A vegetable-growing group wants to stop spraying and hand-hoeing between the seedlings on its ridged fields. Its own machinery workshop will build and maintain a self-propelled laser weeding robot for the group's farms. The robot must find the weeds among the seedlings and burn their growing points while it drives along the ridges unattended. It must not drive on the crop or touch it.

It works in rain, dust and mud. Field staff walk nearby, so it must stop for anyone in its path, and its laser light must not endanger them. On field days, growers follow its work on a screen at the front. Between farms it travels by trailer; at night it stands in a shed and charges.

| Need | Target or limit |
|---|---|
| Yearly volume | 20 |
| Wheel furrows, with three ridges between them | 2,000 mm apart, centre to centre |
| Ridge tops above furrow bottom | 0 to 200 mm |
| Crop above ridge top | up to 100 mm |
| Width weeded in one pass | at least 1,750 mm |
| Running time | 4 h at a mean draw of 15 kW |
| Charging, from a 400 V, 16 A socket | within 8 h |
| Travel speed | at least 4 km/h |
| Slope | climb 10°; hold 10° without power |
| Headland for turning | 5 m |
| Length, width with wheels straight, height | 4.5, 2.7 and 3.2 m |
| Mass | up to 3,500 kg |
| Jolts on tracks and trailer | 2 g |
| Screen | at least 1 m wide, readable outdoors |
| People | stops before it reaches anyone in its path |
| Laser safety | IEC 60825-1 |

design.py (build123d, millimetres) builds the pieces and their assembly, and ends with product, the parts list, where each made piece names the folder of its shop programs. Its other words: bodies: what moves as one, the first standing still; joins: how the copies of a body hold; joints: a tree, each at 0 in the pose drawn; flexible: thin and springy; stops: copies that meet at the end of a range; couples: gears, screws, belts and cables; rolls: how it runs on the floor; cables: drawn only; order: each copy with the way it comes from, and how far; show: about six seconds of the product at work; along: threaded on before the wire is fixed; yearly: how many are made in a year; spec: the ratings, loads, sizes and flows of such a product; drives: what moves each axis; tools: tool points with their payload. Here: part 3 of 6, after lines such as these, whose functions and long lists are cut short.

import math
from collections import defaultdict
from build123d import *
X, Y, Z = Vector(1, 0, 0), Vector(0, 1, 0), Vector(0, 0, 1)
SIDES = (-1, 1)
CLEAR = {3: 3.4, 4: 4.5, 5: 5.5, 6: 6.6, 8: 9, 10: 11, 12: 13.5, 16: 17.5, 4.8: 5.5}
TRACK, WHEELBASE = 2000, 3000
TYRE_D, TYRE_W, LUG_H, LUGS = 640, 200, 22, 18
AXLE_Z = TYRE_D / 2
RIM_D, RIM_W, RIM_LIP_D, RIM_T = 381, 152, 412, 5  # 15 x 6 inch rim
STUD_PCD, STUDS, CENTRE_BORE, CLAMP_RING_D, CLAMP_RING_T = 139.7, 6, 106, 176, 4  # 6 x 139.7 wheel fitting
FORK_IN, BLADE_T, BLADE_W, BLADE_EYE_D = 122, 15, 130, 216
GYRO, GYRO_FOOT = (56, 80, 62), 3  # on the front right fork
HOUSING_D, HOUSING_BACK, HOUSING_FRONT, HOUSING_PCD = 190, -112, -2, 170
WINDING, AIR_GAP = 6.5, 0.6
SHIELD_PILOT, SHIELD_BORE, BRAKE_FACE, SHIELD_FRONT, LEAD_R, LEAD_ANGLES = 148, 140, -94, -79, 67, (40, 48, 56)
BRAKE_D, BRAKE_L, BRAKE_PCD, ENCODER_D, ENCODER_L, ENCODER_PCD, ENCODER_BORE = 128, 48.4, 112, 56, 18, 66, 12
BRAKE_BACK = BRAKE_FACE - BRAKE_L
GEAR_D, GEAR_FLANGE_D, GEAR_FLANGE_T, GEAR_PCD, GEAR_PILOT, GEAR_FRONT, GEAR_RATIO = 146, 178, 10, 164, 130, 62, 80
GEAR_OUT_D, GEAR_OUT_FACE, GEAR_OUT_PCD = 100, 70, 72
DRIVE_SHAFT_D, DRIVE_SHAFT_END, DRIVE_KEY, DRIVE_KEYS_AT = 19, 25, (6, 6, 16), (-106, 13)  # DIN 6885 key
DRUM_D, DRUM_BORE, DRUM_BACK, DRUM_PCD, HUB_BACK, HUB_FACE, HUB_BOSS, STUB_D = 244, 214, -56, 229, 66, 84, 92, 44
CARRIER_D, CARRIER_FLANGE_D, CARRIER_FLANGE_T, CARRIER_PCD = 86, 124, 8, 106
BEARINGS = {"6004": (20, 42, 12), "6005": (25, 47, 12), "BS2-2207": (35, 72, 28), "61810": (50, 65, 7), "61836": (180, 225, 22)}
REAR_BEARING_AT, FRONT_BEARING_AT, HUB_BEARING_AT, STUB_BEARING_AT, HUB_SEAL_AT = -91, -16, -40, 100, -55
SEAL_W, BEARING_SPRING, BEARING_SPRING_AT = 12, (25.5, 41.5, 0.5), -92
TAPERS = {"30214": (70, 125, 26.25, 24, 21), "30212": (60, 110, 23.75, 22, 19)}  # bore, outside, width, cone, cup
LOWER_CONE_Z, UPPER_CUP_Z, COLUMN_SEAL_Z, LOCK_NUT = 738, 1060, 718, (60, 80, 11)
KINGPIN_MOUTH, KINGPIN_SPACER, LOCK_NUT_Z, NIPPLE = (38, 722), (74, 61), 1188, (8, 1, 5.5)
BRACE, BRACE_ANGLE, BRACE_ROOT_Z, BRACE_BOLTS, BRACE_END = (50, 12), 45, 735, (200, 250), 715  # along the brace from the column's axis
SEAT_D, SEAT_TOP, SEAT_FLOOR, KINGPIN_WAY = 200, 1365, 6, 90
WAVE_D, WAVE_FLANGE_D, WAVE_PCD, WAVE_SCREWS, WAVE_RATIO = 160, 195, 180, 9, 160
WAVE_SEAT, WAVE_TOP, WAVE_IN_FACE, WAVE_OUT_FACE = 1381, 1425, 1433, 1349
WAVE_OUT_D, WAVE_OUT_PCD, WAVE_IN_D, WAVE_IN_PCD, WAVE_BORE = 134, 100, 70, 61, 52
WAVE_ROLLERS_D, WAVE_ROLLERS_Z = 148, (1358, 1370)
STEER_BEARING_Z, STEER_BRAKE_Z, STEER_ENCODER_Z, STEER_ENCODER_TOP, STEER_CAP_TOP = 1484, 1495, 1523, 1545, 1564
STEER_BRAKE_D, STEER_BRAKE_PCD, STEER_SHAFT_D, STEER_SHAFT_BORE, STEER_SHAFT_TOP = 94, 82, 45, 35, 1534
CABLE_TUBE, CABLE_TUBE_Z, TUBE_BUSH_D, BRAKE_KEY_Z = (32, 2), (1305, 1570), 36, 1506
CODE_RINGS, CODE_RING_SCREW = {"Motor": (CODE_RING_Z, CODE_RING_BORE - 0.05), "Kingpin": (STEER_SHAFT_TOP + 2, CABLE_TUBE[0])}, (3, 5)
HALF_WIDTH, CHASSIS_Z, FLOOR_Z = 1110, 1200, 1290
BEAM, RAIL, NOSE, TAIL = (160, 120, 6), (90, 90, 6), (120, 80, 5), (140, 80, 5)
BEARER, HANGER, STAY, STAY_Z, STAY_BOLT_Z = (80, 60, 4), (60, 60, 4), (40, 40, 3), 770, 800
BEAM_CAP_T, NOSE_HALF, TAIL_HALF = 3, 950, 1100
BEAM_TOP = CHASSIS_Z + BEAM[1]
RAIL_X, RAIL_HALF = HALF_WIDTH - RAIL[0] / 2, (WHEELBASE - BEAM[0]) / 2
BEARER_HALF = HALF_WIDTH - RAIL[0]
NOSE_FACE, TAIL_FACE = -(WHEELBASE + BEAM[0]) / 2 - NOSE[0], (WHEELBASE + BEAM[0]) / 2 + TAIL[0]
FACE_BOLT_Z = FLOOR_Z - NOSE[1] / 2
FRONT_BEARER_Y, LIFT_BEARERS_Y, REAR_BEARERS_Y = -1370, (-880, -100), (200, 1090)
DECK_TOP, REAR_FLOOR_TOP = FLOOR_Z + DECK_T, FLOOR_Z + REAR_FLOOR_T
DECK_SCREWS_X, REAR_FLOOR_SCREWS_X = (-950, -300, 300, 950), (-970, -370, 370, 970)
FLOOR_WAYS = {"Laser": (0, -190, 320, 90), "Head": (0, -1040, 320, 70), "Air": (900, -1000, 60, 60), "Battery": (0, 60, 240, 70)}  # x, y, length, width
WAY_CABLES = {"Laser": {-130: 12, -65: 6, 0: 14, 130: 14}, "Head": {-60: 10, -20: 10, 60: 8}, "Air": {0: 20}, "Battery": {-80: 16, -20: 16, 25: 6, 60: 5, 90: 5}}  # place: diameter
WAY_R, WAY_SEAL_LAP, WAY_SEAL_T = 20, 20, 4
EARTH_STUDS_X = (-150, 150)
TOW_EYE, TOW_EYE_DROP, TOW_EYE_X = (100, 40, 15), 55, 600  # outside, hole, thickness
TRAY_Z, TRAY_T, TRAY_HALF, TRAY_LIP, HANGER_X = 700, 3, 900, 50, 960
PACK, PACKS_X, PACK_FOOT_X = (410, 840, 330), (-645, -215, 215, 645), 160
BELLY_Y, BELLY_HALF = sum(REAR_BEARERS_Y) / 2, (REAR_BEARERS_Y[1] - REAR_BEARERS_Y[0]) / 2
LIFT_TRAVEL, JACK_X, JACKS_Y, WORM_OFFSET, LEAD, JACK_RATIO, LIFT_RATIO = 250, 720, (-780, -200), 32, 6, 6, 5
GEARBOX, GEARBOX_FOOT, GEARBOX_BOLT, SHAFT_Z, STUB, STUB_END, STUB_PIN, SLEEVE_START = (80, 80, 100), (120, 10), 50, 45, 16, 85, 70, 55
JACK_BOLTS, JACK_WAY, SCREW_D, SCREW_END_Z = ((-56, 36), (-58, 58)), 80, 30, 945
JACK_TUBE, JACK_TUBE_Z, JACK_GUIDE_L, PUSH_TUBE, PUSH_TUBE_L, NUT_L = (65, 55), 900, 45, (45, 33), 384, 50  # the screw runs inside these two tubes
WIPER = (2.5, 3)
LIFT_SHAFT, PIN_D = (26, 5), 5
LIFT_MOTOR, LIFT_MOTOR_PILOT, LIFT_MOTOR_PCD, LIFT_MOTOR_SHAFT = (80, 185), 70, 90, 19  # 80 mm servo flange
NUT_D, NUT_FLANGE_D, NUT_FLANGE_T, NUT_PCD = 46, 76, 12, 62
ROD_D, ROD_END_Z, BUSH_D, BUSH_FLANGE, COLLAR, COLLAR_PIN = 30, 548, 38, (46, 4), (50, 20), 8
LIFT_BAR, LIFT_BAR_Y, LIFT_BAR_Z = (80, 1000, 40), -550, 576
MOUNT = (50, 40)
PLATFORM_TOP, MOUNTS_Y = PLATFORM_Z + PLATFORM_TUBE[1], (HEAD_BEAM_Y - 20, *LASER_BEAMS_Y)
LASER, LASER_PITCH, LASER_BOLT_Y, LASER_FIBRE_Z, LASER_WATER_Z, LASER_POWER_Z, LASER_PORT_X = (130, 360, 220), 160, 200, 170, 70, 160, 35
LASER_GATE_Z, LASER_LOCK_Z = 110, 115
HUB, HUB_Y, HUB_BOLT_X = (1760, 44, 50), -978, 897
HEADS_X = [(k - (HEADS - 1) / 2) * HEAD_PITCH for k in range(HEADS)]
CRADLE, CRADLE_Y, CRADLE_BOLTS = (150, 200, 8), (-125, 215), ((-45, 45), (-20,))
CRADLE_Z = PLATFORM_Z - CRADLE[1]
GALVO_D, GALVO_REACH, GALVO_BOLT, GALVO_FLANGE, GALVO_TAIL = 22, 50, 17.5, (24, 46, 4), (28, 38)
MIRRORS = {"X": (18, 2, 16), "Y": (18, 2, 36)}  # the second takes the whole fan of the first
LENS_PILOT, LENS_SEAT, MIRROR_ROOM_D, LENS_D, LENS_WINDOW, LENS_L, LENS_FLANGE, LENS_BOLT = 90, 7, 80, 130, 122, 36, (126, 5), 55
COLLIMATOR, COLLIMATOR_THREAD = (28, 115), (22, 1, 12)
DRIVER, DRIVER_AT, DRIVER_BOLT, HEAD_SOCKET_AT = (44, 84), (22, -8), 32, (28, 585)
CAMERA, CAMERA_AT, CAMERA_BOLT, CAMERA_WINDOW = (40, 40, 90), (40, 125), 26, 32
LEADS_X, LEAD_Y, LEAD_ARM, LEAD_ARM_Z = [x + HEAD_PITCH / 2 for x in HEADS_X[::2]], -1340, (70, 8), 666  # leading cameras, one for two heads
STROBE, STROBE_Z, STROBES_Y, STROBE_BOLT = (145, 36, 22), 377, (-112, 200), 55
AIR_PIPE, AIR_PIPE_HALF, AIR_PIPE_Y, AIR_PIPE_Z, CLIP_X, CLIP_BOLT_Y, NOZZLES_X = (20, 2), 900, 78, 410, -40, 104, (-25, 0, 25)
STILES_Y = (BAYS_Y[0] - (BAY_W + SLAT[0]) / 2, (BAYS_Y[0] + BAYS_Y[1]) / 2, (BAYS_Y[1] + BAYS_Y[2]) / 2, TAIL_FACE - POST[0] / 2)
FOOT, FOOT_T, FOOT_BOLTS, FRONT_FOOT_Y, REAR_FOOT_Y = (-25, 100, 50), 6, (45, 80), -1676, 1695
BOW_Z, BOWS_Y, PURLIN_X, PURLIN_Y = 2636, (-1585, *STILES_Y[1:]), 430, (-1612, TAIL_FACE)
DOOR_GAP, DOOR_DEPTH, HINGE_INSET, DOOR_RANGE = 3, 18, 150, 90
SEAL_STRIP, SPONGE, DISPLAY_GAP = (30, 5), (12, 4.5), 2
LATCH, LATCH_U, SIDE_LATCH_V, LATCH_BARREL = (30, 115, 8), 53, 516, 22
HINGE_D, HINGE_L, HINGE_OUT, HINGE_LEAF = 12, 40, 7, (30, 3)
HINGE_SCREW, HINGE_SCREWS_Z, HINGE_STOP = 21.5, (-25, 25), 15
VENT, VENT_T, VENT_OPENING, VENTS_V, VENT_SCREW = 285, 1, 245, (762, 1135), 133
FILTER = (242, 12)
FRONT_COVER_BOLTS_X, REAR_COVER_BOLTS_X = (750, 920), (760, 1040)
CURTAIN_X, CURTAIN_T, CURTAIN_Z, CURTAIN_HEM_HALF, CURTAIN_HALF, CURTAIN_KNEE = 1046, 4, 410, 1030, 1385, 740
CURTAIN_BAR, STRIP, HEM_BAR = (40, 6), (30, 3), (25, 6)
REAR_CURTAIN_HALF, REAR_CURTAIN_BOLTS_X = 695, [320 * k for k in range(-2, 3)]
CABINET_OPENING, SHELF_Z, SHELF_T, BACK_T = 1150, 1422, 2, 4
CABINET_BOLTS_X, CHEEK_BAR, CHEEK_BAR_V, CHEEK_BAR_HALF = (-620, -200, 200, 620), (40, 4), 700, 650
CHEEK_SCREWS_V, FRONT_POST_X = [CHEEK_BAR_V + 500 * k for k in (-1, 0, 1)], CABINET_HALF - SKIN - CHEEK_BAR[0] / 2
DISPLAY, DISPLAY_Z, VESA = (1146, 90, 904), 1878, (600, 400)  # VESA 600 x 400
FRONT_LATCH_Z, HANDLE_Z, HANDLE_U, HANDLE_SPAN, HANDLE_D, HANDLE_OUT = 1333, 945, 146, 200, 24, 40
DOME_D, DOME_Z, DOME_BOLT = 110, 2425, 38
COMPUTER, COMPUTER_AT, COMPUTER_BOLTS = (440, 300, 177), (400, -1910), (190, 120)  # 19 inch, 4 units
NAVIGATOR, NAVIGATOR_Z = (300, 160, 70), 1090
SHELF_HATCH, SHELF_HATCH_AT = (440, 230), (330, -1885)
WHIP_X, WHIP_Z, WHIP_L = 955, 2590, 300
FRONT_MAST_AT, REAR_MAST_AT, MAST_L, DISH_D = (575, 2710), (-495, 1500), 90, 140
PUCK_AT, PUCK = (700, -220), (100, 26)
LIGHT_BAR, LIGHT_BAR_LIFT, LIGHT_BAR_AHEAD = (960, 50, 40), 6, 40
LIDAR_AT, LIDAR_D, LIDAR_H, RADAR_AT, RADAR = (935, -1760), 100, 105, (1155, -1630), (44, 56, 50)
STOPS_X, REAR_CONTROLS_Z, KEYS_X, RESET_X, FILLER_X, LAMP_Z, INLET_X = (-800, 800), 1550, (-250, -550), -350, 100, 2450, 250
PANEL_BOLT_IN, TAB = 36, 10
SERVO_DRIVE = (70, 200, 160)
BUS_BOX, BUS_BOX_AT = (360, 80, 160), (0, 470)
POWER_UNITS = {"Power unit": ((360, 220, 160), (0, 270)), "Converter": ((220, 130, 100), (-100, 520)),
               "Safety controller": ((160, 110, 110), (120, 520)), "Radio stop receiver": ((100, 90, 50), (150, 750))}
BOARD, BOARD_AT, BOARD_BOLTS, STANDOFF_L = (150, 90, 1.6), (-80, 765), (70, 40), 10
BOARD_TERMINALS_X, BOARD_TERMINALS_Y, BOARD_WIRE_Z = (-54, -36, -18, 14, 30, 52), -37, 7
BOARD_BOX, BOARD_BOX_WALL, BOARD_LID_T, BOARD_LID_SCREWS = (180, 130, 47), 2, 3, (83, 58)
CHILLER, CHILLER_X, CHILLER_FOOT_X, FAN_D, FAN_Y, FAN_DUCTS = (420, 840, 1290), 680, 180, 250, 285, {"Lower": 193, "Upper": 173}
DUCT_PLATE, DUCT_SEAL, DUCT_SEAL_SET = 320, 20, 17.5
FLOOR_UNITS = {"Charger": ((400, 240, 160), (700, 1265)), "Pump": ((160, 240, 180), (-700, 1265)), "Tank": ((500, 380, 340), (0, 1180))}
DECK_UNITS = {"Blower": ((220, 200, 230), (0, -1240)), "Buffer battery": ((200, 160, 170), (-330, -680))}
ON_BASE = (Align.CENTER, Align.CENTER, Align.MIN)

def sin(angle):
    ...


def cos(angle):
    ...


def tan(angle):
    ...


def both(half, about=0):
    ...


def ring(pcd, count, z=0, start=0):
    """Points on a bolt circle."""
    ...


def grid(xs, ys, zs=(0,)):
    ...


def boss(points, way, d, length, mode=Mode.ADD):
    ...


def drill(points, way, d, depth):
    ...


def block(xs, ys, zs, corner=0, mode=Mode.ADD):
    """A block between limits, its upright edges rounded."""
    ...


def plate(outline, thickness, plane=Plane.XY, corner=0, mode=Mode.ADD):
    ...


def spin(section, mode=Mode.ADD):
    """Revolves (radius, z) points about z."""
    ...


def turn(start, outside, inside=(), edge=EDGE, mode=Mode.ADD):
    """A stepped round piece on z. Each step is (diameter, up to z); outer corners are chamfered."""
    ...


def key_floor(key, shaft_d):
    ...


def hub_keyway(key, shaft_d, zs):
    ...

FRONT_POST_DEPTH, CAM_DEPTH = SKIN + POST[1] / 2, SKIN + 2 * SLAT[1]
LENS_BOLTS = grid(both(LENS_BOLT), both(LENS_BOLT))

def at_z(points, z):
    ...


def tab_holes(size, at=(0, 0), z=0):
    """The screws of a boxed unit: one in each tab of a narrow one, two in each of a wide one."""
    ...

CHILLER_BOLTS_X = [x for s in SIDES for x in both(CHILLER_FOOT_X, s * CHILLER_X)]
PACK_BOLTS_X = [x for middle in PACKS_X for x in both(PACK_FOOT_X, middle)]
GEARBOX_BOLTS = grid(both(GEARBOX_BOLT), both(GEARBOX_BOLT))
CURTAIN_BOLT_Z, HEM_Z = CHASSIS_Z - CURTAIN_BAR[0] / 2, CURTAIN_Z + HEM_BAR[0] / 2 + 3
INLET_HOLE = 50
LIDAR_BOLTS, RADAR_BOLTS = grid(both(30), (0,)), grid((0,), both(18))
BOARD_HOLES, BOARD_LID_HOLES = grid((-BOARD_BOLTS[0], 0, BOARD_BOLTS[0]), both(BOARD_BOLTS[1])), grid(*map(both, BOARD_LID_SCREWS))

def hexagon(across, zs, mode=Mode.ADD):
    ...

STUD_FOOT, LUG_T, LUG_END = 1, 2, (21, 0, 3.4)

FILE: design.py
def make_pin(d, start, end):
    with BuildPart() as pin:
        turn(start, [(d, end)])
    return pin.part


def make_key(key):
    with BuildPart() as piece:
        with BuildSketch(Plane.YZ):
            SlotOverall(key[2], key[0], rotation=90)
        extrude(amount=key[1])
    return piece.part


def make_bearing_ring(size, inner):
    bore, outside, width = BEARINGS[size]
    race = bore + 0.32 * (outside - bore)
    with BuildPart() as piece:
        turn(0, [(race if inner else outside, width)], [(bore if inner else race + 0.1, width)])
    return piece.part


def make_floating_bearing_ring(size, inner):  # the balls or rollers are drawn as a rib on the inner ring
    bore, outside, width = BEARINGS[size]
    play, middle, rib = 0 if inner else 0.1, (bore + outside) / 2, round((outside - bore) / 10)
    race = [(middle + play, width / 4 - play), (middle + rib + play, 3 * width / 4 + play), (middle + play, width)]
    with BuildPart() as piece:
        turn(0, race if inner else [(outside, width)], [(bore, width)] if inner else race)
    return piece.part


def make_bearing_spring():
    """Drawn 0.2 into the ring that it presses."""
    bore, outside, thickness = BEARING_SPRING
    rim = REAR_BEARING_AT + 0.2
    with BuildPart() as spring:
        spin([(bore / 2, BEARING_SPRING_AT), (outside / 2, rim - thickness), (outside / 2, rim), (bore / 2, BEARING_SPRING_AT + thickness)])
    return spring.part


def make_grease_nipple():
    d, _, length = NIPPLE
    with BuildPart() as nipple:
        turn(-length, [(d, 1), (4.5, 5.5), (6.5, 9.5)], edge=0.8)
        hexagon(9, (0, 3))
    return nipple.part


def make_set_screw(d, length):
    with BuildPart() as screw:
        turn(-length, [(d, 0)], edge=0)
        hexagon(d / 2, (-2, 0), Mode.SUBTRACT)
    return screw.part


def make_taper_ring(size, cone):
    bore, outside, width, cone_w, cup_w = TAPERS[size]
    small, rib, foot = outside / 2 - 0.18 * (outside - bore), bore / 2 + 0.2 * (outside - bore), width - cone_w
    large = small + cup_w * tan(15)
    with BuildPart() as piece:
        if cone:
            spin([(bore / 2, foot), (small + foot * tan(15) - 0.03, foot), (large - 0.03, cup_w), (rib, width), (bore / 2 + 1, width), (bore / 2, width - 1)])
        else:
            spin([(small, 0), (outside / 2 - 1, 0), (outside / 2, 1), (outside / 2, cup_w), (large, cup_w)])
    return piece.part


def make_shaft_seal(shaft, bore):
    a, b = shaft / 2, bore / 2
    with BuildPart() as seal:
        spin([(a, 0), (b, 0), (b, SEAL_W), (b - 3, SEAL_W), (b - 3, 3), (a + 4, 3), (a + 4, SEAL_W - 2), (a, SEAL_W - 3), (a + 2, 3)])
    return seal.part


def make_lock_nut():
    bore, outside, height = LOCK_NUT
    with BuildPart() as nut:
        turn(0, [(outside, height)], [(bore, height)])
        with PolarLocations(outside / 2, 4):
            Box(6, 7, height, align=ON_BASE, mode=Mode.SUBTRACT)
    return nut.part


ROD_WIPERS_Z = (-LIFT_BAR[2], BUSH_FLANGE[1] - WIPER[1])


def make_guide_bush():
    with BuildPart() as bush:
        turn(-LIFT_BAR[2], [(BUSH_D + 0.04, 0), BUSH_FLANGE], [(ROD_D + 0.08, BUSH_FLANGE[1])])
        drill(grid((0,), (0,), ROD_WIPERS_Z), Z, ROD_D + 2 * WIPER[0], WIPER[1])
    return bush.part


def make_wiper(rod_d):
    (width, height), r = WIPER, rod_d / 2
    with BuildPart() as wiper:
        spin([(r + 1, 0), (r + width, 0), (r + width, height), (r + 1, height), (r, height / 2)])
    return wiper.part


def make_tube_bush():
    with BuildPart() as bush:
        turn(-14, [(TUBE_BUSH_D + 0.04, 0), (TUBE_BUSH_D + 4, 2)], [(CABLE_TUBE[0] + 0.2, 2)])
    return bush.part


def make_rubber_mount():
    with BuildPart() as mount:
        turn(-20, [(10, 0), MOUNT])
        drill([(0, 0, MOUNT[1])], -Z, 10, 15)
    return mount.part


def make_board_standoff():
    with BuildPart() as standoff:
        hexagon(5.5, (0, STANDOFF_L))
        boss([(0, 0, 0)], -Z, 3, 6)
        drill([(0, 0, STANDOFF_L)], -Z, 3, 6)
    return standoff.part


def make_grommet(hole, sheet, bore):  # the inner lip is drawn folded
    with BuildPart() as grommet:
        turn(-3, [(hole + 6, 0), (hole, sheet), (hole + 1.2, sheet + 3)], [(bore + 1, sheet + 3)])
    return grommet.part


def make_sleeve_grommet(hole):
    with BuildPart() as grommet:
        turn(-5, [(hole + 6, 0), (hole, BLADE_T)], [(10.2, BLADE_T)], 1)
    return grommet.part


def make_edge_guard():
    length, width = SHELF_HATCH
    with BuildPart() as guard:
        for grown, zs, mode in ((6, (SHELF_T, SHELF_T + 2), Mode.ADD), (0, (-2, SHELF_T), Mode.ADD), (-2, (-2, SHELF_T + 2), Mode.SUBTRACT)):
            block(both(length / 2 + grown), both(width / 2 + grown), zs, WAY_R + grown, mode)
    return guard.part


def make_sponge_strip(length):
    with BuildPart() as strip:
        block(both(length / 2), (0, SPONGE[1]), (DOOR_DEPTH - 2 - SPONGE[0], DOOR_DEPTH - 2))
    return strip.part


def make_display_seal():
    with BuildPart() as seal:
        for grown, mode in ((1.5 * DISPLAY_GAP, Mode.ADD), (0, Mode.SUBTRACT)):
            block(both(DISPLAY[0] / 2 + grown), (0, SPONGE[0]), both(DISPLAY[2] / 2 + grown), mode=mode)
    return seal.part


SOCKET_OUT, PORT = 45, (18, 12)


def make_socket(thread, length):
    with BuildPart() as socket:
        turn(-length, [(thread, 0), (thread + 5, 5), (thread, 12), (thread + 4, 28), (thread - 2, SOCKET_OUT)])
    return socket.part


# ---------------------------------------------------------------- wheels, motors and gearing as sold

def make_tyre():
    bead, crown, half, inside = RIM_D / 2, TYRE_D / 2 - LUG_H, TYRE_W / 2, RIM_W / 2
    wall = [(bead, inside), (RIM_LIP_D / 2 + 1, inside), (bead + 45, half - 3), (bead + 70, half), (crown - 14, half - 8), (crown, half / 2)]
    lining = [(bead, inside - 14), (bead + 50, half - 16), (crown - 30, half - 20), (crown - 22, half / 2)]
    with BuildPart(mode=Mode.PRIVATE) as lug:
        plate([(-42, -8), (-16, -8), (48, half - 11), (20, half - 11)], LUG_H + 24, Plane.YZ.offset(crown - 20))
        turn(-half, [(TYRE_D, half)], [(2 * crown - 16, half / 2), (2 * crown - 34, half)], 0, Mode.INTERSECT)
        split(bisect_by=Plane((TYRE_D / 2 - 14, 34, half - 11), z_dir=(-1, -0.1, -0.4)))
    with BuildPart() as tyre:
        spin(wall + [(r, -z) for r, z in wall[::-1] + lining] + lining[::-1])
        with PolarLocations(0, LUGS):
            add(lug.part)
        with PolarLocations(0, LUGS, 180 / LUGS):
            add(mirror(lug.part, Plane.XY, mode=Mode.PRIVATE))
    return tyre.part


def make_rim():
    seat, lip, half, well = RIM_D / 2, RIM_LIP_D / 2, RIM_W / 2, RIM_D / 2 - 22
    barrel = [(lip, half + RIM_T), (lip, half), (seat, half), (seat, half - 22), (well, half - 40)]
    inner = [(well - 4, half - 38), (seat - 4, half - 20), (seat - 4, half + RIM_T)]
    with BuildPart() as rim:
        spin(barrel + [(r, -z) for r, z in barrel[::-1]] + [(r, -z) for r, z in inner[::-1]] + inner)
        spin([(CENTRE_BORE / 2, HUB_FACE), (DRUM_D / 2 + 6, HUB_FACE), (well - 3, half - 46), (well - 1, half - 40), (DRUM_D / 2 + 8, HUB_FACE + RIM_T), (CENTRE_BORE / 2, HUB_FACE + RIM_T)])
        drill(ring(STUD_PCD, STUDS, HUB_FACE), Z, CLEAR[12], RIM_T)
    return rim.part


def make_stator(outside, bore, stack):
    low, high = stack
    with BuildPart() as stator:
        turn(low - WINDING, [(outside - 9, low), (outside, high), (outside - 9, high + WINDING)], [(bore + 2, low), (bore, high), (bore + 2, high + WINDING)])
    return stator.part


def make_rotor(gap_d, bore, stack):
    with BuildPart() as rotor:
        turn(stack[0], [(gap_d - 2 * AIR_GAP, stack[1])], [(bore, stack[1])])
    return rotor.part


SUN_D, SUN_END = 34, 30


def make_reducer_case():
    with BuildPart() as case:
        turn(HOUSING_FRONT, [(GEAR_FLANGE_D, HOUSING_FRONT + GEAR_FLANGE_T), (GEAR_D, GEAR_FRONT)], [(GEAR_PILOT, HOUSING_FRONT + 4.5), (SUN_D + 0.2, SUN_END), (GEAR_OUT_D + 0.2, GEAR_FRONT)])
        drill(ring(GEAR_PCD, 8, HOUSING_FRONT), Z, CLEAR[6], GEAR_FLANGE_T)
    return case.part


def make_reducer_input():
    with BuildPart() as sun:
        turn(HOUSING_FRONT + 5, [(SUN_D, SUN_END)], [(DRIVE_SHAFT_D, SUN_END)])
        hub_keyway(DRIVE_KEY, DRIVE_SHAFT_D, (HOUSING_FRONT, SUN_END))
    return sun.part


def make_reducer_output():
    with BuildPart() as output:
        turn(SUN_END + 0.5, [(GEAR_OUT_D, GEAR_OUT_FACE)])
        drill(ring(GEAR_OUT_PCD, 6, GEAR_OUT_FACE), -Z, 10, 16)
    return output.part


def make_wheel_brake():
    with BuildPart() as brake:
        turn(BRAKE_BACK, [(BRAKE_D, BRAKE_FACE)], [(35, BRAKE_FACE - 9.4), (101, BRAKE_FACE)])
        drill(ring(BRAKE_PCD, 3, BRAKE_BACK, 30), Z, 6.4, BRAKE_L)
        drill(ring(ENCODER_PCD, 2, BRAKE_BACK), Z, 3, 7)
    return brake.part


def make_wheel_brake_disc():
    with BuildPart() as disc:
        turn(BRAKE_FACE - 21, [(34, BRAKE_FACE - 9.2), (100, BRAKE_FACE - 0.2)], [(DRIVE_SHAFT_D, BRAKE_FACE - 0.2)])
        hub_keyway(DRIVE_KEY, DRIVE_SHAFT_D, (BRAKE_BACK, BRAKE_FACE))
    return disc.part


def make_wheel_encoder():
    with BuildPart() as encoder:
        block(both(ENCODER_PCD / 2 + 5), both(6), (BRAKE_BACK - 3, BRAKE_BACK), 4)
        boss([(0, 0, BRAKE_BACK)], -Z, ENCODER_D, ENCODER_L)
        drill([(0, 0, BRAKE_BACK)], -Z, 30.4, ENCODER_L - 2)
        drill(ring(ENCODER_PCD, 2, BRAKE_BACK), -Z, CLEAR[3], 3)
    return encoder.part


DISC_SCREW = Vector(ENCODER_BORE / 2 + CODE_RING_SCREW[1], 0, BRAKE_BACK - 6)


def make_wheel_encoder_disc():
    d, length = CODE_RING_SCREW
    with BuildPart() as disc:
        turn(BRAKE_BACK - ENCODER_L + 3, [(30, BRAKE_BACK - 10), (2 * DISC_SCREW.X, BRAKE_BACK - 2)], [(ENCODER_BORE, BRAKE_BACK - 2)])
        drill([DISC_SCREW], -X, d, length + 1)
    return disc.part


WAVE_JOINT = WAVE_SEAT + 4


def make_wave_case():
    with BuildPart() as case:
        turn(WAVE_OUT_FACE + 4, [(WAVE_D, SEAT_TOP), (WAVE_FLANGE_D, WAVE_SEAT), (WAVE_D, WAVE_TOP)],
             [(WAVE_OUT_D + 0.2, WAVE_ROLLERS_Z[0]), (WAVE_ROLLERS_D + 0.2, WAVE_ROLLERS_Z[1] + 0.1), (WAVE_OUT_D + 0.2, WAVE_JOINT), (WAVE_IN_D + 0.2, WAVE_TOP)])
        drill(ring(WAVE_PCD, WAVE_SCREWS, SEAT_TOP), Z, CLEAR[6], WAVE_SEAT - SEAT_TOP)
    return case.part


def make_wave_output():  # the crossed rollers are drawn as a rib
    with BuildPart() as output:
        turn(WAVE_OUT_FACE, [(WAVE_OUT_D, WAVE_ROLLERS_Z[0]), (WAVE_ROLLERS_D, WAVE_ROLLERS_Z[1]), (WAVE_OUT_D, WAVE_JOINT - 0.2)], [(WAVE_BORE + 10.2, WAVE_JOINT - 0.2)])
        drill(ring(WAVE_OUT_PCD, 6, WAVE_OUT_FACE), Z, 8, 15)
    return output.part


def make_wave_generator():
    with BuildPart() as generator:
        turn(WAVE_OUT_FACE + 2, [(WAVE_BORE + 10, WAVE_JOINT), (WAVE_IN_D, WAVE_IN_FACE)], [(WAVE_BORE, WAVE_IN_FACE)])
        drill(ring(WAVE_IN_PCD, 4, WAVE_IN_FACE), -Z, 4, 10)
    return generator.part


def make_steering_ring(zs, inside):
    with BuildPart() as piece:
        turn(zs[0], [(STEER_BRAKE_D, zs[1])], inside)
        drill(ring(STEER_BRAKE_PCD, 3, zs[0]), Z, CLEAR[4], zs[1] - zs[0])
    return piece.part


def make_steering_brake_disc():
    with BuildPart() as disc:
        turn(STEER_BRAKE_Z + 0.2, [(70, STEER_BRAKE_Z + 7.2), (58, STEER_BRAKE_Z + 20)], [(STEER_SHAFT_D, STEER_BRAKE_Z + 20)])
        hub_keyway(DRIVE_KEY, STEER_SHAFT_D, (STEER_BRAKE_Z, STEER_ENCODER_Z))
    return disc.part


def code_ring_screw(z, shaft_d):
    return Vector(shaft_d / 2 + CODE_RING_SCREW[1], 0, z + 5.5)


def make_code_ring(z, shaft_d):
    d, length = CODE_RING_SCREW
    with BuildPart() as piece:
        turn(z, [(61, z + 3), (shaft_d + 2 * length, z + 8)], [(shaft_d + 0.05, z + 8)], 0.3)
        drill([code_ring_screw(z, shaft_d)], -X, d, length + 1)
    return piece.part

def make_fork_gyro():
    width, height, depth = GYRO
    with BuildPart() as gyro:
        boss([(0, 0, 0)], Z, CARRIER_FLANGE_D, GYRO_FOOT)
        block(both(width / 2), both(height / 2), (0, depth), 8)
        drill(ring(CARRIER_PCD, 4, start=45), Z, CLEAR[8], GYRO_FOOT)
    return gyro.part


MESH = 0.1  # between the parts of a gearbox, whose teeth are not drawn


def gearbox():
    foot, thickness = GEARBOX_FOOT
    block(both(foot / 2), both(foot / 2), (0, thickness), 8)
    block(both(GEARBOX[0] / 2), both(GEARBOX[1] / 2), (0, GEARBOX[2]), 6)
    drill(GEARBOX_BOLTS, Z, CLEAR[8], thickness)
    drill([(-foot / 2, 0, SHAFT_Z)], X, STUB + 0.1, foot)


def make_centre_gearbox():
    with BuildPart() as case:
        gearbox()
        drill([(0, 0, GEARBOX[2])], -Z, SUN_D + 0.1, GEARBOX[2] - SHAFT_Z - STUB / 2)
        drill([(0, 0, GEARBOX[2])], -Z, LIFT_MOTOR_PILOT + 0.05, 3.5)
        drill(ring(LIFT_MOTOR_PCD, 4, GEARBOX[2], 45), -Z, 6, 12)
    return case.part


def make_centre_gearbox_input():
    zs = (SHAFT_Z + STUB / 2 + MESH, GEARBOX[2] - 4)
    with BuildPart() as sleeve:
        turn(zs[0], [(SUN_D, zs[1])], [(LIFT_MOTOR_SHAFT + 0.02, zs[1])])
        hub_keyway(DRIVE_KEY, LIFT_MOTOR_SHAFT, zs)
    return sleeve.part


def make_bevel_gearbox():
    with BuildPart() as case:
        gearbox()
        drill([(0, 0, SHAFT_Z)], Y, STUB + 0.1, GEARBOX[1] / 2)
    return case.part


def make_gear_shaft(start):
    with BuildPart() as shaft:
        turn(start, [(STUB, STUB_END)])
        drill(grid((STUB / 2,), (0,), [z for z in both(STUB_PIN) if z > start]), -X, PIN_D, STUB)
    return shaft.part


WORM_WHEEL = (2 * (WORM_OFFSET - MESH) - STUB, 30)


def make_jack_case():
    xs = (JACK_BOLTS[0][0] - 12, JACK_BOLTS[0][1] + 12)
    with BuildPart() as case:
        block(xs, both(JACK_BOLTS[1][1] + 12), (0, GEARBOX_FOOT[1]), 8)
        block(xs, both(46), (0, 2 * SHAFT_Z), 12)
        drill(grid(*JACK_BOLTS), Z, CLEAR[8], GEARBOX_FOOT[1])
        drill([(0, 0, 0)], Z, SCREW_D + 0.1, 2 * SHAFT_Z - 8)
        drill([(0, 0, SHAFT_Z - WORM_WHEEL[1] / 2 - 0.1)], Z, WORM_WHEEL[0] + 4, WORM_WHEEL[1] + 0.2)
        drill([(-WORM_OFFSET, -STUB_END, SHAFT_Z)], Y, STUB + 0.1, 2 * STUB_END)
        mouth = JACK_TUBE_Z - DECK_TOP
        turn(mouth, [(JACK_TUBE[0], 0)], [(PUSH_TUBE[0] + 2 * WIPER[0], mouth + WIPER[1]), (PUSH_TUBE[0] + 0.1, mouth + JACK_GUIDE_L), (JACK_TUBE[1], 0)], 0)
        turn(2 * SHAFT_Z, [(9, 2 * SHAFT_Z + 3), (4.5, 2 * SHAFT_Z + 5.5), (6.5, 2 * SHAFT_Z + 9.5)])  # grease nipple
    return case.part


def make_jack_screw():
    with BuildPart() as screw:
        turn(SCREW_END_Z - DECK_TOP, [(SCREW_D, SHAFT_Z - WORM_WHEEL[1] / 2), (WORM_WHEEL[0], SHAFT_Z + WORM_WHEEL[1] / 2), (SCREW_D, 2 * SHAFT_Z - 10)])
    return screw.part


def make_jack_nut():
    with BuildPart() as nut:
        turn(4 - LIFT_BAR[2], [(NUT_D, 0), (NUT_FLANGE_D, NUT_FLANGE_T), (PUSH_TUBE[0], PUSH_TUBE_L)],
             [(0, NUT_FLANGE_T), (PUSH_TUBE[1], PUSH_TUBE_L - NUT_L), (SCREW_D + 0.1, PUSH_TUBE_L)])
        drill(ring(NUT_PCD, 4, start=45), Z, CLEAR[6], NUT_FLANGE_T)
    return nut.part


def make_lift_motor():
    side, length = LIFT_MOTOR
    with BuildPart() as motor:
        block(both(side / 2), both(side / 2), (0, 10), 3)
        turn(-3, [(LIFT_MOTOR_PILOT, 0), (side - 4, length - 30), (side - 14, length), (PORT[0], length + PORT[1])], [(LIFT_MOTOR_SHAFT + 0.1, 100), (0, length + PORT[1])])
        drill(ring(LIFT_MOTOR_PCD, 4, start=45), Z, CLEAR[6], 10)
    return motor.part


def make_lift_motor_shaft():
    with BuildPart() as shaft:
        turn(-35, [(LIFT_MOTOR_SHAFT, 99)])
        block((0, key_floor(DRIVE_KEY, LIFT_MOTOR_SHAFT) + DRIVE_KEY[1]), both(DRIVE_KEY[0] / 2), (-32, -8))
    return shaft.part


def make_limit_switch():
    with BuildPart() as switch:
        turn(0, [(12, 40), (10, 52)])
    return switch.part


# ---------------------------------------------------------------- optics as sold

def make_galvanometer():
    width, length, thickness = GALVO_FLANGE
    with BuildPart() as motor:
        turn(-28, [(GALVO_D, GALVO_TAIL[1] / 2), GALVO_TAIL], [(5.1, 10), (0, GALVO_TAIL[1])])
        block(both(width / 2), both(length / 2), (0, thickness), 4)
        drill([(0, 0, 0)], Z, 5.1, thickness)
        drill(grid((0,), both(GALVO_BOLT)), Z, CLEAR[3], thickness)
    return motor.part


def make_mirror(axis):
    width, thickness, length = MIRRORS[axis]
    with BuildPart() as rotor:
        boss([(0, 0, length / 2 - GALVO_REACH)], Z, 5, GALVO_REACH - length / 2 + 9.5)
        block(both(width / 2), both(thickness / 2), both(length / 2, -GALVO_REACH))
    return rotor.part


def make_scanner_driver():
    with BuildPart() as board:
        block(both(DRIVER[0] / 2), both(DRIVER[1] / 2), (6, 8), 4)
        boss(grid((0,), both(DRIVER_BOLT)), Z, 7, 6)
        for y in both(14):
            block(both(14), both(10, y), (8, 20))
        drill(grid((0,), both(DRIVER_BOLT)), Z, CLEAR[3], 8)
    return board.part


def make_collimator():
    thread, _, length = COLLIMATOR_THREAD
    with BuildPart() as piece:
        turn(-length, [(thread, 0), (COLLIMATOR[0], 70), (20, 95), (12, COLLIMATOR[1])], [(14, 0), (0, COLLIMATOR[1])])
    return piece.part


def make_scan_lens():
    with BuildPart() as lens:
        top = CRADLE[2] + LENS_SEAT - 1
        turn(-LENS_L, [(LENS_D, 0), (LENS_PILOT, top)], [(LENS_WINDOW, 3 - LENS_L), (0, top)])
        block(both(LENS_FLANGE[0] / 2), both(LENS_FLANGE[0] / 2), (-LENS_FLANGE[1], 0), 8)
        drill(LENS_BOLTS, -Z, CLEAR[5], LENS_FLANGE[1])
    return lens.part


def make_weed_camera():
    with BuildPart() as camera:
        block(both(CAMERA[0] / 2), both(CAMERA_BOLT + 6), (0, 10), 6)
        boss([(0, 0, 0)], Z, CAMERA[0] - 2, CAMERA[2] / 2)
        block(both(CAMERA[0] / 2), both(CAMERA[1] / 2), (CAMERA[2] / 2, CAMERA[2]), 4)
        boss([CAMERA_PORT], -Y, *PORT)
        drill([(0, 0, 0)], Z, CAMERA_WINDOW - 4, 2)
        drill(grid((0,), both(CAMERA_BOLT)), Z, 4, 10)
    return camera.part


def make_strobe():
    length, width, height = STROBE
    with BuildPart() as strobe:
        block(both(length / 2), both(width / 2), (0, height), 5)
        block(both(STROBE_BOLT - 10), both(width / 2 - 5), (0, 1.5), 3, Mode.SUBTRACT)
        boss(grid(both(STROBE_BOLT), (0,)), Z, 9, CRADLE_Z - STROBE_Z)
        drill(grid(both(STROBE_BOLT), (0,)), Z, CLEAR[5], CRADLE_Z - STROBE_Z)
    return strobe.part


def make_pipe_clip():
    with BuildPart() as clip:
        block(both(7), both(14, AIR_PIPE_Y), (AIR_PIPE_Z - 14, CRADLE_Z))
        block(both(7), (AIR_PIPE_Y, CLIP_BOLT_Y + 8), (CRADLE_Z - 5, CRADLE_Z))
        drill([(-7, AIR_PIPE_Y, AIR_PIPE_Z)], X, AIR_PIPE[0], 14)
        drill([(0, CLIP_BOLT_Y, CRADLE_Z)], -Z, CLEAR[5], 5)
    return clip.part


def make_hose_coupling():
    with BuildPart() as coupling:
        turn(-16, [(AIR_PIPE[0] + 10, 16)], [(AIR_PIPE[0], 16)], 1)
    return coupling.part


def make_pipe_plug():
    with BuildPart() as plug:
        turn(-14, [(AIR_PIPE[0] - 2 * AIR_PIPE[1] - 0.1, 0), (AIR_PIPE[0], 4)])
    return plug.part


def make_laser():
    width, length, height = LASER
    with BuildPart() as laser:
        block(both(width / 2), both(length / 2), (0, height), 6)
        block(both(width / 2), both(LASER_BOLT_Y + 15), (0, 6), 6)
        boss(grid(both(LASER_PORT_X), (length / 2,), (LASER_WATER_Z, LASER_LOCK_Z, LASER_POWER_Z)), Y, *PORT)
        boss(grid((0,), (-length / 2,), (LASER_GATE_Z, LASER_FIBRE_Z)), -Y, *PORT)
        drill(grid((0,), both(LASER_BOLT_Y)), Z, CLEAR[8], 6)
    return laser.part


HUB_PORTS_X, HUB_FEEDS_X = (-36, -12, 12, 36), list(WAY_CABLES["Head"])
CAMERA_PORT = Vector(0, CAMERA[1] / 2 + PORT[1], CAMERA[2] - 15)


def make_head_hub():
    length, width, height = HUB
    with BuildPart() as hub:
        block(both(length / 2 + 8), both(width / 2), (0, height), 4)
        block(both(HUB_BOLT_X + 10), both(width / 2), (0, 3), 4)
        boss(grid([x + step for x in HEADS_X for step in HUB_PORTS_X], (width / 2,), (height / 2,)), Y, 14, PORT[1])
        boss(grid(LEADS_X, (-width / 2,), (LEAD_ARM_Z + LEAD_ARM[1] + CAMERA_PORT.Z - PLATFORM_TOP,)), -Y, 14, PORT[1])
        boss(grid(HUB_FEEDS_X, (0,), (height,)), Z, *PORT)
        drill(grid(both(HUB_BOLT_X), (0,)), Z, CLEAR[5], 3)
    return hub.part


# ---------------------------------------------------------------- equipment as sold

PORTS = {"Servo drive": [(0, 70), (-14, 20), (14, 20), (0, -55)],
         "Bus box": [(x, y) for y in (-20, 20) for x in range(150, -151, -60)],
         "Power unit": [(x, y) for y in (-60, 50) for x in range(-140, 141, 56)],
         "Converter": [(x, y) for y in (-30, 30) for x in range(-90, 91, 30)],
         "Safety controller": [(x, y) for y in (-32, 0, 32) for x in range(-65, 66, 26)],
         "Radio stop receiver": [(-20, 0), (20, 0)],
         "Buffer battery": [(0, 0)],
         "Charger": [(-100, 0), (100, 0)],
         "Pump": [(0, -70), (0, 0), (0, 70)],
         "Tank": [(0, -130), (150, -130), (FILLER_X, 130), (-150, -130)],
         "Blower": [(0, 50), (0, -50)],
         "Navigator": [(x, y) for y in (-45, 0, 45) for x in range(-90, 91, 60)]}
UNIT_SIZES = {"Servo drive": SERVO_DRIVE, "Bus box": BUS_BOX, "Navigator": NAVIGATOR, **{name: size for name, (size, _) in (POWER_UNITS | FLOOR_UNITS | DECK_UNITS).items()}}


def make_boxed_unit(name, corner=5, fans=()):
    size = width, height, depth = UNIT_SIZES[name]
    with BuildPart() as unit:
        block(both(width / 2), both(height / 2 + 2 * TAB), (0, 3), 4)
        block(both(width / 2), both(height / 2), (3, depth), corner)
        boss([(x, y, depth) for x, y in PORTS[name]], Z, *PORT)
        drill(tab_holes(size), Z, CLEAR[5], 3)
        for x in fans:
            drill([(x, height / 2, depth / 2)], -Y, 120, 25)
            boss([(x, height / 2, depth / 2)], -Y, 40, 25)
    return unit.part


def make_board_box():
    (length, width, depth), wall = BOARD_BOX, BOARD_BOX_WALL
    with BuildPart() as box:
        block(both(length / 2), both(width / 2), (0, depth), 6)
        block(both(length / 2 - wall), both(width / 2 - wall), (wall, depth), 4, Mode.SUBTRACT)
        boss(BOARD_LID_HOLES, Z, 12, depth)
        drill(at_z(BOARD_LID_HOLES, depth), -Z, 4, 12)
        drill(BOARD_HOLES, Z, CLEAR[3], wall)
        drill(grid(BOARD_TERMINALS_X, (-width / 2,), (wall + STANDOFF_L + BOARD_WIRE_Z,)), Y, 6, wall)
    return box.part


def make_board_lid():
    with BuildPart() as lid:
        block(both(BOARD_BOX[0] / 2), both(BOARD_BOX[1] / 2), (0, BOARD_LID_T), 6)
        drill(BOARD_LID_HOLES, Z, CLEAR[4], BOARD_LID_T)
    return lid.part


PACK_POLE, PACK_DATA = (150, 260), (50, 200)


def make_battery_pack():
    width, length, height = PACK
    with BuildPart() as pack:
        block(both(width / 2), both(length / 2), (0, height - 30), 12)
        block(both(width / 2 - 10), both(length / 2 - 10), (height - 30, height), 12)
        block(both(width / 2), both(BELLY_HALF + 18), (0, 6), 12)
        boss(grid(both(PACK_POLE[0]), (-length / 2,), (PACK_POLE[1],)), -Y, 30, PORT[1])
        boss(grid(both(PACK_DATA[0]), (-length / 2,), (PACK_DATA[1],)), -Y, *PORT)
        drill(grid(both(PACK_FOOT_X), both(BELLY_HALF)), Z, CLEAR[8], 6)
    return pack.part


CHILLER_PORTS = grid((-120, 0, 120), (CHILLER[1] / 2,), (250,))
CHILLER_FANS = grid((CHILLER[0] / 2,), both(FAN_Y), [FLOOR_Z + v - REAR_FLOOR_TOP for v in VENTS_V])


def make_chiller():
    width, length, height = CHILLER
    with BuildPart() as chiller:
        block(both(width / 2), both(length / 2), (0, height), 12)
        block(both(width / 2), both(BELLY_HALF + 18), (0, 6), 12)
        drill(CHILLER_FANS, -X, FAN_D, 30)
        boss(CHILLER_FANS, -X, FAN_D / 3, 30)
        boss(CHILLER_PORTS, Y, *PORT)
        drill(grid(both(CHILLER_FOOT_X), both(BELLY_HALF)), Z, CLEAR[8], 6)
    return chiller.part


def make_fan_duct(length):
    with BuildPart() as duct:
        turn(-25, [(FAN_D - 0.1, length - 25)], [(FAN_D - 1.7, length - 25)], edge=0)
    return duct.part


def make_duct_seal():  # the shut door squeezes it from 25 to 17.5; it is drawn squeezed, 1 into the door
    with BuildPart() as seal:
        for half, mode in ((DUCT_PLATE / 2, Mode.ADD), (DUCT_PLATE / 2 - DUCT_SEAL, Mode.SUBTRACT)):
            block(both(half), both(half), (0, DUCT_SEAL_SET + 1), mode=mode)
    return seal.part


def make_filter_frame():
    side, depth = FILTER
    with BuildPart() as frame:
        block(both(side / 2), both(side / 2), (0, depth), 5)
        for zs in ((0, 1), (depth - 1, depth)):
            block(both(side / 2 - 5), both(side / 2 - 5), zs, mode=Mode.SUBTRACT)
    return frame.part


COMPUTER_PORTS = grid(range(-160, 161, 80), (110,), (COMPUTER[2],))


def make_computer():
    width, depth, height = COMPUTER
    with BuildPart() as computer:
        block(both(width / 2), both(depth / 2), (0, height), 4)
        boss(COMPUTER_PORTS, Z, *PORT)
        drill(grid(*map(both, COMPUTER_BOLTS)), Z, 6, 12)
    return computer.part


VESA_HOLES = grid(both(VESA[0] / 2), (DISPLAY[1],), both(VESA[1] / 2))
DISPLAY_PORTS = grid(both(30), (DISPLAY[1],), (-VESA[1] / 2,))


def make_display():
    with BuildPart() as display:
        block(both(DISPLAY[0] / 2), (0, DISPLAY[1]), both(DISPLAY[2] / 2))
        boss(DISPLAY_PORTS, Y, *PORT)
        drill(VESA_HOLES, -Y, 8, 16)
    return display.part


def make_dome_camera():
    with BuildPart() as dome:
        with Locations((0, 0, 45)):
            Sphere(DOME_D / 2 - 8)
        split(bisect_by=Plane.XY.offset(20))
        turn(0, [(DOME_D, 30)], edge=4)
        drill([(0, 0, 70)], Z, 54, 30)
        drill(grid(both(DOME_BOLT), (0,)), Z, 5, 10)
    return dome.part


def make_dome_window():
    with BuildPart() as window:
        turn(70, [(54, 86)], edge=2)
    return window.part


def make_lidar():
    with BuildPart() as lidar:
        turn(0, [(LIDAR_D, 35), (LIDAR_D - 10, 55), (LIDAR_D, LIDAR_H)], edge=3)
        drill(LIDAR_BOLTS, Z, 5, 10)
    return lidar.part


def make_lidar_window():
    with BuildPart() as window:
        turn(35, [(LIDAR_D - 4, 55)], [(LIDAR_D - 10, 55)], 0)
    return window.part


def make_side_sensor():
    with BuildPart() as sensor:
        block(both(RADAR[0] / 2), both(RADAR[1] / 2), (0, RADAR[2]), 8)
        drill(grid(both(RADAR[0] / 2 - 1, -1), (0,), (RADAR[2] / 2,)), X, 30, 2)
        drill(RADAR_BOLTS, Z, 5, 10)
    return sensor.part


def make_whip_aerial():
    with BuildPart() as aerial:
        turn(-14, [(12, 0), (36, 14), (24, 90), (20, WHIP_L)], edge=1)
    return aerial.part


def make_satellite_dish():
    r = DISH_D / 2
    with BuildPart() as dish:
        with BuildSketch(Plane.XZ):
            with BuildLine():
                Polyline((r, 32), (r, 24), (22, 8), (22, 0), (0, 0), (0, 62))
                TangentArc((0, 62), (r, 32), tangent=(1, 0))
            make_face()
        revolve(axis=Axis.Z)
        drill([(0, 0, 0)], Z, 16, 18)
    return dish.part


def make_puck_aerial():
    d, height = PUCK
    with BuildPart() as puck:
        spin([(0, -14), (6, -14), (6, 0), (d / 2, 0), (d / 2, height / 2), (d / 2 - 14, height), (0, height)])
    return puck.part


def make_light_bar():
    length, width, height = LIGHT_BAR
    with BuildPart() as bar:
        block(both(length / 2), both(width / 2), (LIGHT_BAR_LIFT, LIGHT_BAR_LIFT + height))
        fillet(bar.edges().filter_by(Axis.X), 3)
        block(both(length / 2 - 6), (-width / 2, 4 - width / 2), (LIGHT_BAR_LIFT + 14, LIGHT_BAR_LIFT + height - 4), mode=Mode.SUBTRACT)
        for x in both(PURLIN_X):
            block(both(15, x), (-width / 2 + 5, width / 2 - 5), (0, LIGHT_BAR_LIFT))
            block(both(15, x), (0, LIGHT_BAR_AHEAD + 10), (0, 3))
        drill(grid(both(PURLIN_X), (LIGHT_BAR_AHEAD,)), Z, CLEAR[4.8], 3)
    return bar.part


def make_light_bar_lens():
    length, width, height = LIGHT_BAR
    with BuildPart() as lens:
        block(both(length / 2 - 6), (-width / 2, 4 - width / 2), (LIGHT_BAR_LIFT + 14, LIGHT_BAR_LIFT + height - 4))
    return lens.part


CONTROL_DEPTH = 45


def make_panel_control(head):
    with BuildPart() as control:
        turn(-CONTROL_DEPTH, [(20, -14), (22, 0), *head], edge=1)
    return control.part


def make_charging_inlet():
    with BuildPart() as inlet:
        turn(-CONTROL_DEPTH, [(INLET_HOLE - 6, -14), (INLET_HOLE, 0), (INLET_HOLE + 26, 6), (INLET_HOLE + 14, 34)], edge=1)
    return inlet.part


def sector(radius, start, sweep, zs, mode=Mode.ADD):
    """A dog, or the gap for one, about z."""
    with BuildSketch(Plane((0, 0, 0), x_dir=(cos(start), sin(start), 0), z_dir=(sin(start), -cos(start), 0))) as face:
        with Locations((0, zs[0])):
            Rectangle(radius, zs[1] - zs[0], align=Align.MIN)
    revolve(face.sketch, Axis.Z, sweep, mode=mode)


def hinge_plate(side, knuckle):
    ys = (-HINGE_OUT, HINGE_LEAF[1] - HINGE_OUT)
    block((0, side * HINGE_LEAF[0]), ys, knuckle)
    block((side * HINGE_OUT, side * HINGE_LEAF[0]), ys, both(HINGE_L))
    drill(grid((side * HINGE_SCREW,), ys[:1], HINGE_SCREWS_Z), Y, CLEAR[4.8], HINGE_LEAF[1])


def make_hinge_foot(hand):
    with BuildPart() as foot:
        turn(-HINGE_L, [(HINGE_D, 0), (HINGE_D / 2, 30)], edge=0)
        sector(HINGE_D / 2, 0, 60, (0, 5))
        hinge_plate(-1, (-HINGE_L, -1))
        if hand > 0:
            mirror(about=Plane.YZ, mode=Mode.REPLACE)
    return foot.part


def make_hinge_leaf(hand):
    back = HINGE_LEAF[1] - HINGE_OUT
    with BuildPart() as leaf:
        turn(0, [(HINGE_D, HINGE_L)], [(HINGE_D / 2 + 0.25, 31), (0, HINGE_L)], 0)
        sector(HINGE_D, -DOOR_RANGE, DOOR_RANGE + 60, (0, 5.2), Mode.SUBTRACT)
        hinge_plate(1, (6, HINGE_L))
        block((back, 0), (-back, HINGE_STOP), (6, HINGE_L))  # lies down on the foot when the door stands square
        if hand > 0:
            mirror(about=Plane.YZ, mode=Mode.REPLACE)
    return leaf.part


LATCH_NECK, LATCH_SPINDLE, CAM, CAM_RAMP = 20, 10, (48, 24, 4), 2.4


def make_latch_case():
    width, length, height = LATCH
    with BuildPart() as case:
        block(both(width / 2), both(length / 2), (-height, 0), 8)
        boss([(0, 0, 0)], Z, LATCH_BARREL, LATCH_NECK)
        sector(LATCH_SPINDLE, 180, 180, (LATCH_NECK, LATCH_NECK + 4))
        drill([(0, 0, -height)], Z, LATCH_SPINDLE + 0.1, height + LATCH_NECK + 4)
    return case.part


def make_latch_handle():
    face = -LATCH[2] - 0.1
    with BuildPart() as handle:
        block(both(8), both(47), (face - 12, face), 6)
        boss([(0, 0, face - 12)], -Z, 12, 1.5)  # the lock cylinder
        block(both(1), both(4), (face - 13.5, face - 8), mode=Mode.SUBTRACT)
        boss([(0, 0, face)], Z, LATCH_SPINDLE, CAM_DEPTH + CAM[2] - face)
        sector(LATCH_SPINDLE, 0, 90, (LATCH_NECK + 0.1, LATCH_NECK + 4))
    return handle.part


def make_latch_cam():
    reach, width, thickness = CAM
    with BuildPart() as cam:
        block((-width / 2, reach), both(width / 2), (CAM_DEPTH + CAM_RAMP, CAM_DEPTH + thickness), 8)
        extrude(cam.faces().sort_by(Axis.Z)[0], CAM_RAMP, taper=68)  # the ramp draws the door onto its seal
        drill([(0, 0, CAM_DEPTH)], Z, LATCH_SPINDLE, thickness)
    return cam.part


def make_handle_bar():
    with BuildPart() as bar:
        boss([(12 - HANDLE_SPAN / 2, 0, -HANDLE_OUT)], X, HANDLE_D, HANDLE_SPAN - 24)
    return bar.part


def make_handle_foot():
    with BuildPart() as foot:
        plate([(-20, 0), (20, 0), (15, -HANDLE_OUT - 15), (-15, -HANDLE_OUT - 15)], 24, Plane.YZ.offset(-12), 2)
        drill([(0, 0, 0)], -Z, 6, 18)
    return foot.part


# ---------------------------------------------------------------- places, bodies and order of assembly

placed, bodies = defaultdict(list), defaultdict(list, chassis=[])
joins, joints, stops, couples, drives, wheels, cables = [], [], [], [], [], [], []
HERE = Location()


def xyz(vector):
    return [round(v, 4) + 0.0 for v in Vector(vector)]


def pointing(at, way, x_dir=None):
    return Plane(at, x_dir=x_dir, z_dir=way).location


class Bench:
    """A group that is built aside: its steps in order, its frame, and the body that its pieces move with."""

    def __init__(self, name, frame=HERE, body="chassis"):
        self.name, self.frame, self.body, self.steps = name, frame, body, []

    def point(self, at):
        return (self.frame * Pos(Vector(at))).position

    def way(self, way):
        return xyz(self.point(way) - self.frame.position)

    def aside(self, name, at=HERE, body=None):
        return Bench(f"{self.name} {name}", self.frame * at, body or self.body)

    def step(self, names, way, travel):
        move = {"path": [self.way(v) for v in way]} if isinstance(way, list) else {"from": self.way(way), "travel": travel}
        self.steps.append({"put": names, **(move if self.steps else {})})

    def unit(self, parts, way=Z, travel=100):
        """Puts (piece, place, body) that come together."""
        names = []
        for piece, at, body in parts:
            placed[piece].append(self.frame * at)
            names.append(f"{piece}-{len(placed[piece])}")
            bodies[body or self.body].append(names[-1])
        self.step(names, way, travel)
        return names

    def put(self, piece, at=HERE, way=Z, travel=100, body=None, **joined):
        """Puts one copy, or a list of them; weld=..., press=... and so on name what they are joined to."""
        names = self.unit([(piece, p, body) for p in (at if isinstance(at, list) else [at])], way, travel)
        for how, others in joined.items():
            joins.extend([name, other, how] for name in names for other in (others if isinstance(others, list) else [others]))
        return names if isinstance(at, list) else names[0]

    def screws(self, piece, points, way, body=None, then=()):
        """The heads bear at the points and look along way. Where they are shut in, then gives the rest of their way out."""
        length = float(piece.rpartition("x")[2]) + 2
        return self.put(piece, [pointing(p, way) for p in points], [way * length, *then] if then else way, length, body)

    def rivet_nuts(self, size, points, way, wall):
        self.put(f"Rivet nut M{size}", [pointing(p, way) for p in points], way, 25, crimp=wall)

    def earth(self, stud):
        """A lug and its nut on the stud at this place."""
        way = (stud * Pos(Z)).position - stud.position
        self.put("Earth lug", stud * Pos(0, 0, STUD_FOOT), way, 30)
        self.put("Earth nut", stud * Pos(0, 0, STUD_FOOT + LUG_T), way, 30)

    def local(self, way):
        return (self.frame.inverse() * Pos(self.frame.position + way)).position

    def take(self, other, way=Z, travel=100):
        self.steps.append({"group": other.name, "steps": other.steps})
        self.step(["@" + other.name], way, travel)

    def hinge(self, name, parent, at, axis, **more):
        joints.append({"name": name, "type": "hinge", "on": parent, "moves": name, "at": xyz(self.point(at)), "axis": self.way(axis), **more})

    def bearing(self, name, z, way, travel, inner, outer):
        return self.unit([(f"{name} bearing inner", Pos(0, 0, z), inner), (f"{name} bearing outer", Pos(0, 0, z), outer)], way, travel)


def join(how, *pairs):
    joins.extend([a, b, how] for a, b in pairs)


def gear(follows, drive, ratio, between):
    couples.append({"follows": follows, "drive": drive, "ratio": ratio, "between": between, "unit": True})


ALONG_Y, UPRIGHT, OVER = Rot(0, 0, 90), Rot(0, -90, 0), Rot(0, 180, 0)
CORNERS = {f"{end} {hand}": Pos(s * TRACK / 2, e * WHEELBASE / 2, 0) * Rot(0, 0, 90 - 90 * s)
           for e, end in zip(SIDES, ("front", "rear")) for s, hand in zip(SIDES, ("right", "left")[::-1])}
AXLE = pointing((0, 0, AXLE_Z), X, Y)
robot = Bench("robot")


def build_axle(end, y):
    """Pads and seats are machined on this weldment, before it goes into the chassis."""
    axle = Bench(f"{end} axle beam", Pos(0, y, 0))
    beam = axle.put("Axle beam", Pos(0, 0, CHASSIS_Z + BEAM[1] / 2))
    axle.put("Leg pad", [Pos(x, 0, CHASSIS_Z) * Rot(180, 0, 90) for x in both(TRACK / 2)], -Z, weld=beam)
    axle.put("Reducer seat", [Pos(x, 0, 0) * Rot(0, 0, 0 if x > 0 else 180) for x in both(TRACK / 2)], weld=beam)
    axle.put("Tow eye", [pointing((x - TOW_EYE[2] / 2, 0, CHASSIS_Z - TOW_EYE_DROP), X, Y) for x in both(TOW_EYE_X)], -Z, weld=beam)
    for s in SIDES:
        axle.put("Beam cap", pointing((s * (HALF_WIDTH - BEAM_CAP_T), 0, CHASSIS_Z + BEAM[1] / 2), s * X, Y), s * X, weld=beam)
    robot.take(axle, Y)
    return beam


def build_chassis():
    """MIG welded, then drilled and coated; it gets its rivet nuts, and the floors are screwed on."""
    bearer_z, nuts = FLOOR_Z - BEARER[1] / 2, []
    beams = [build_axle("front", -WHEELBASE / 2)]
    rails = robot.put("Side rail", [Pos(s * RAIL_X, 0, CHASSIS_Z + RAIL[1] / 2) * ALONG_Y for s in SIDES], Y, weld=beams)
    beams.append(build_axle("rear", WHEELBASE / 2))
    join("weld", *((beams[1], rail) for rail in rails))
    for s, rail in zip(SIDES, rails):
        braces = [pointing((s * BEARER_HALF, e * WHEELBASE / 2, BRACE_ROOT_Z), -s * X, (0, -e * cos(BRACE_ANGLE), sin(BRACE_ANGLE))) for e in SIDES]
        robot.put("Leg brace", braces, -s * X, weld=rail)
    nose = robot.put("Nose rail", Pos(0, NOSE_FACE + NOSE[0] / 2, FACE_BOLT_Z), -Y, weld=beams[0])
    tail = robot.put("Tail rail", Pos(0, TAIL_FACE - TAIL[0] / 2, FACE_BOLT_Z), Y, weld=beams[1])
    bearers = [robot.put("Front bearer", Pos(0, FRONT_BEARER_Y, bearer_z), [30 * Y, 150 * Z], weld=rails)]
    bearers += robot.put("Lift bearer", [Pos(0, y, bearer_z) for y in LIFT_BEARERS_Y], weld=rails)
    nuts += [(8, grid(DECK_SCREWS_X, (y,), (FLOOR_Z,)), Z, wall) for y, wall in zip((FRONT_BEARER_Y, *LIFT_BEARERS_Y), bearers)]
    for y in REAR_BEARERS_Y:
        above = robot.put("Rear bearer", Pos(0, y, bearer_z), weld=rails)
        hangers = robot.put("Battery hanger", [Pos(x, y, TRAY_Z) * UPRIGHT for x in both(HANGER_X)], -Z, weld=above)
        below = robot.put("Battery bearer", Pos(0, y, TRAY_Z - HANGER[1] / 2), -Z, weld=hangers)
        nuts += [(8, grid([*REAR_FLOOR_SCREWS_X, *CHILLER_BOLTS_X], (y,), (FLOOR_Z,)), Z, above), (8, grid(PACK_BOLTS_X, (y,), (TRAY_Z,)), Z, below)]
    for s, rail in zip(SIDES, rails):
        robot.put("Curtain bar", pointing((s * (CURTAIN_X - CURTAIN_BAR[1]), 0, CURTAIN_BOLT_Z), s * X, s * Y), -Z, weld=rail)
        nuts.append((8, grid((s * RAIL_X,), [y + step for y in STILES_Y[1:3] for step in FOOT_BOLTS], (FLOOR_Z,)), Z, rail))
    for e, rail, face, xs, post_x, foot_y in ((-1, nose, NOSE_FACE, FRONT_COVER_BOLTS_X, FRONT_POST_X, FRONT_FOOT_Y), (1, tail, TAIL_FACE, REAR_COVER_BOLTS_X, RAIL_X, REAR_FOOT_Y)):
        stays = robot.put("Cover stay", [pointing((x, face - e * STAY[1] / 2, 0), e * Y, Z) for x in both(xs[-1])], -Z, weld=rail)
        nuts += [(6, [(x, face, STAY_BOLT_Z)], e * Y, stay) for x, stay in zip(both(xs[-1]), stays)]
        nuts += [(6, grid([s * x for s in SIDES for x in xs] + REAR_CURTAIN_BOLTS_X * (e > 0), (face,), (FACE_BOLT_Z,)), e * Y, rail),
                 (8, grid([s * (post_x - step) for s in SIDES for step in FOOT_BOLTS], (foot_y,), (FLOOR_Z,)), Z, rail)]
    robot.put("Switch bar", pointing((SWITCH_BAR_X, LIFT_BEARERS_Y[1], 0), X, Y), -Z, weld=bearers[-1])
    studs = [Pos(x, WHEELBASE / 2, BEAM_TOP) for x in EARTH_STUDS_X]
    robot.put("Earth stud", studs, weld=beams[1])
    for group in [*nuts, (10, grid(CABINET_BOLTS_X, (NOSE_FACE,), (FACE_BOLT_Z,)), -Y, nose)]:
        robot.rivet_nuts(*group)
    for stud in studs:
        robot.earth(stud)
    deck = robot.put("Deck", Pos(0, 0, FLOOR_Z), [5 * Z, 30 * Y, 100 * Z])
    robot.screws("Screw M8x30", grid(DECK_SCREWS_X, (FRONT_BEARER_Y, *LIFT_BEARERS_Y), (DECK_TOP,)), Z)
    floor = robot.put("Rear floor", Pos(0, 0, FLOOR_Z), [20 * Z, -30 * Y, 100 * Z])
    robot.screws("Screw M8x25", grid(REAR_FLOOR_SCREWS_X, REAR_BEARERS_Y, (REAR_FLOOR_TOP,)), Z)
    for use, (x, y, *_) in FLOOR_WAYS.items():
        under, z = (floor, REAR_FLOOR_TOP) if use == "Battery" else (deck, DECK_TOP)
        for half in (Pos(x, y, z), Pos(x, y, z + WAY_SEAL_T) * Rot(180, 0, 0)):
            robot.put(f"{use} way seal", half, glue=under)
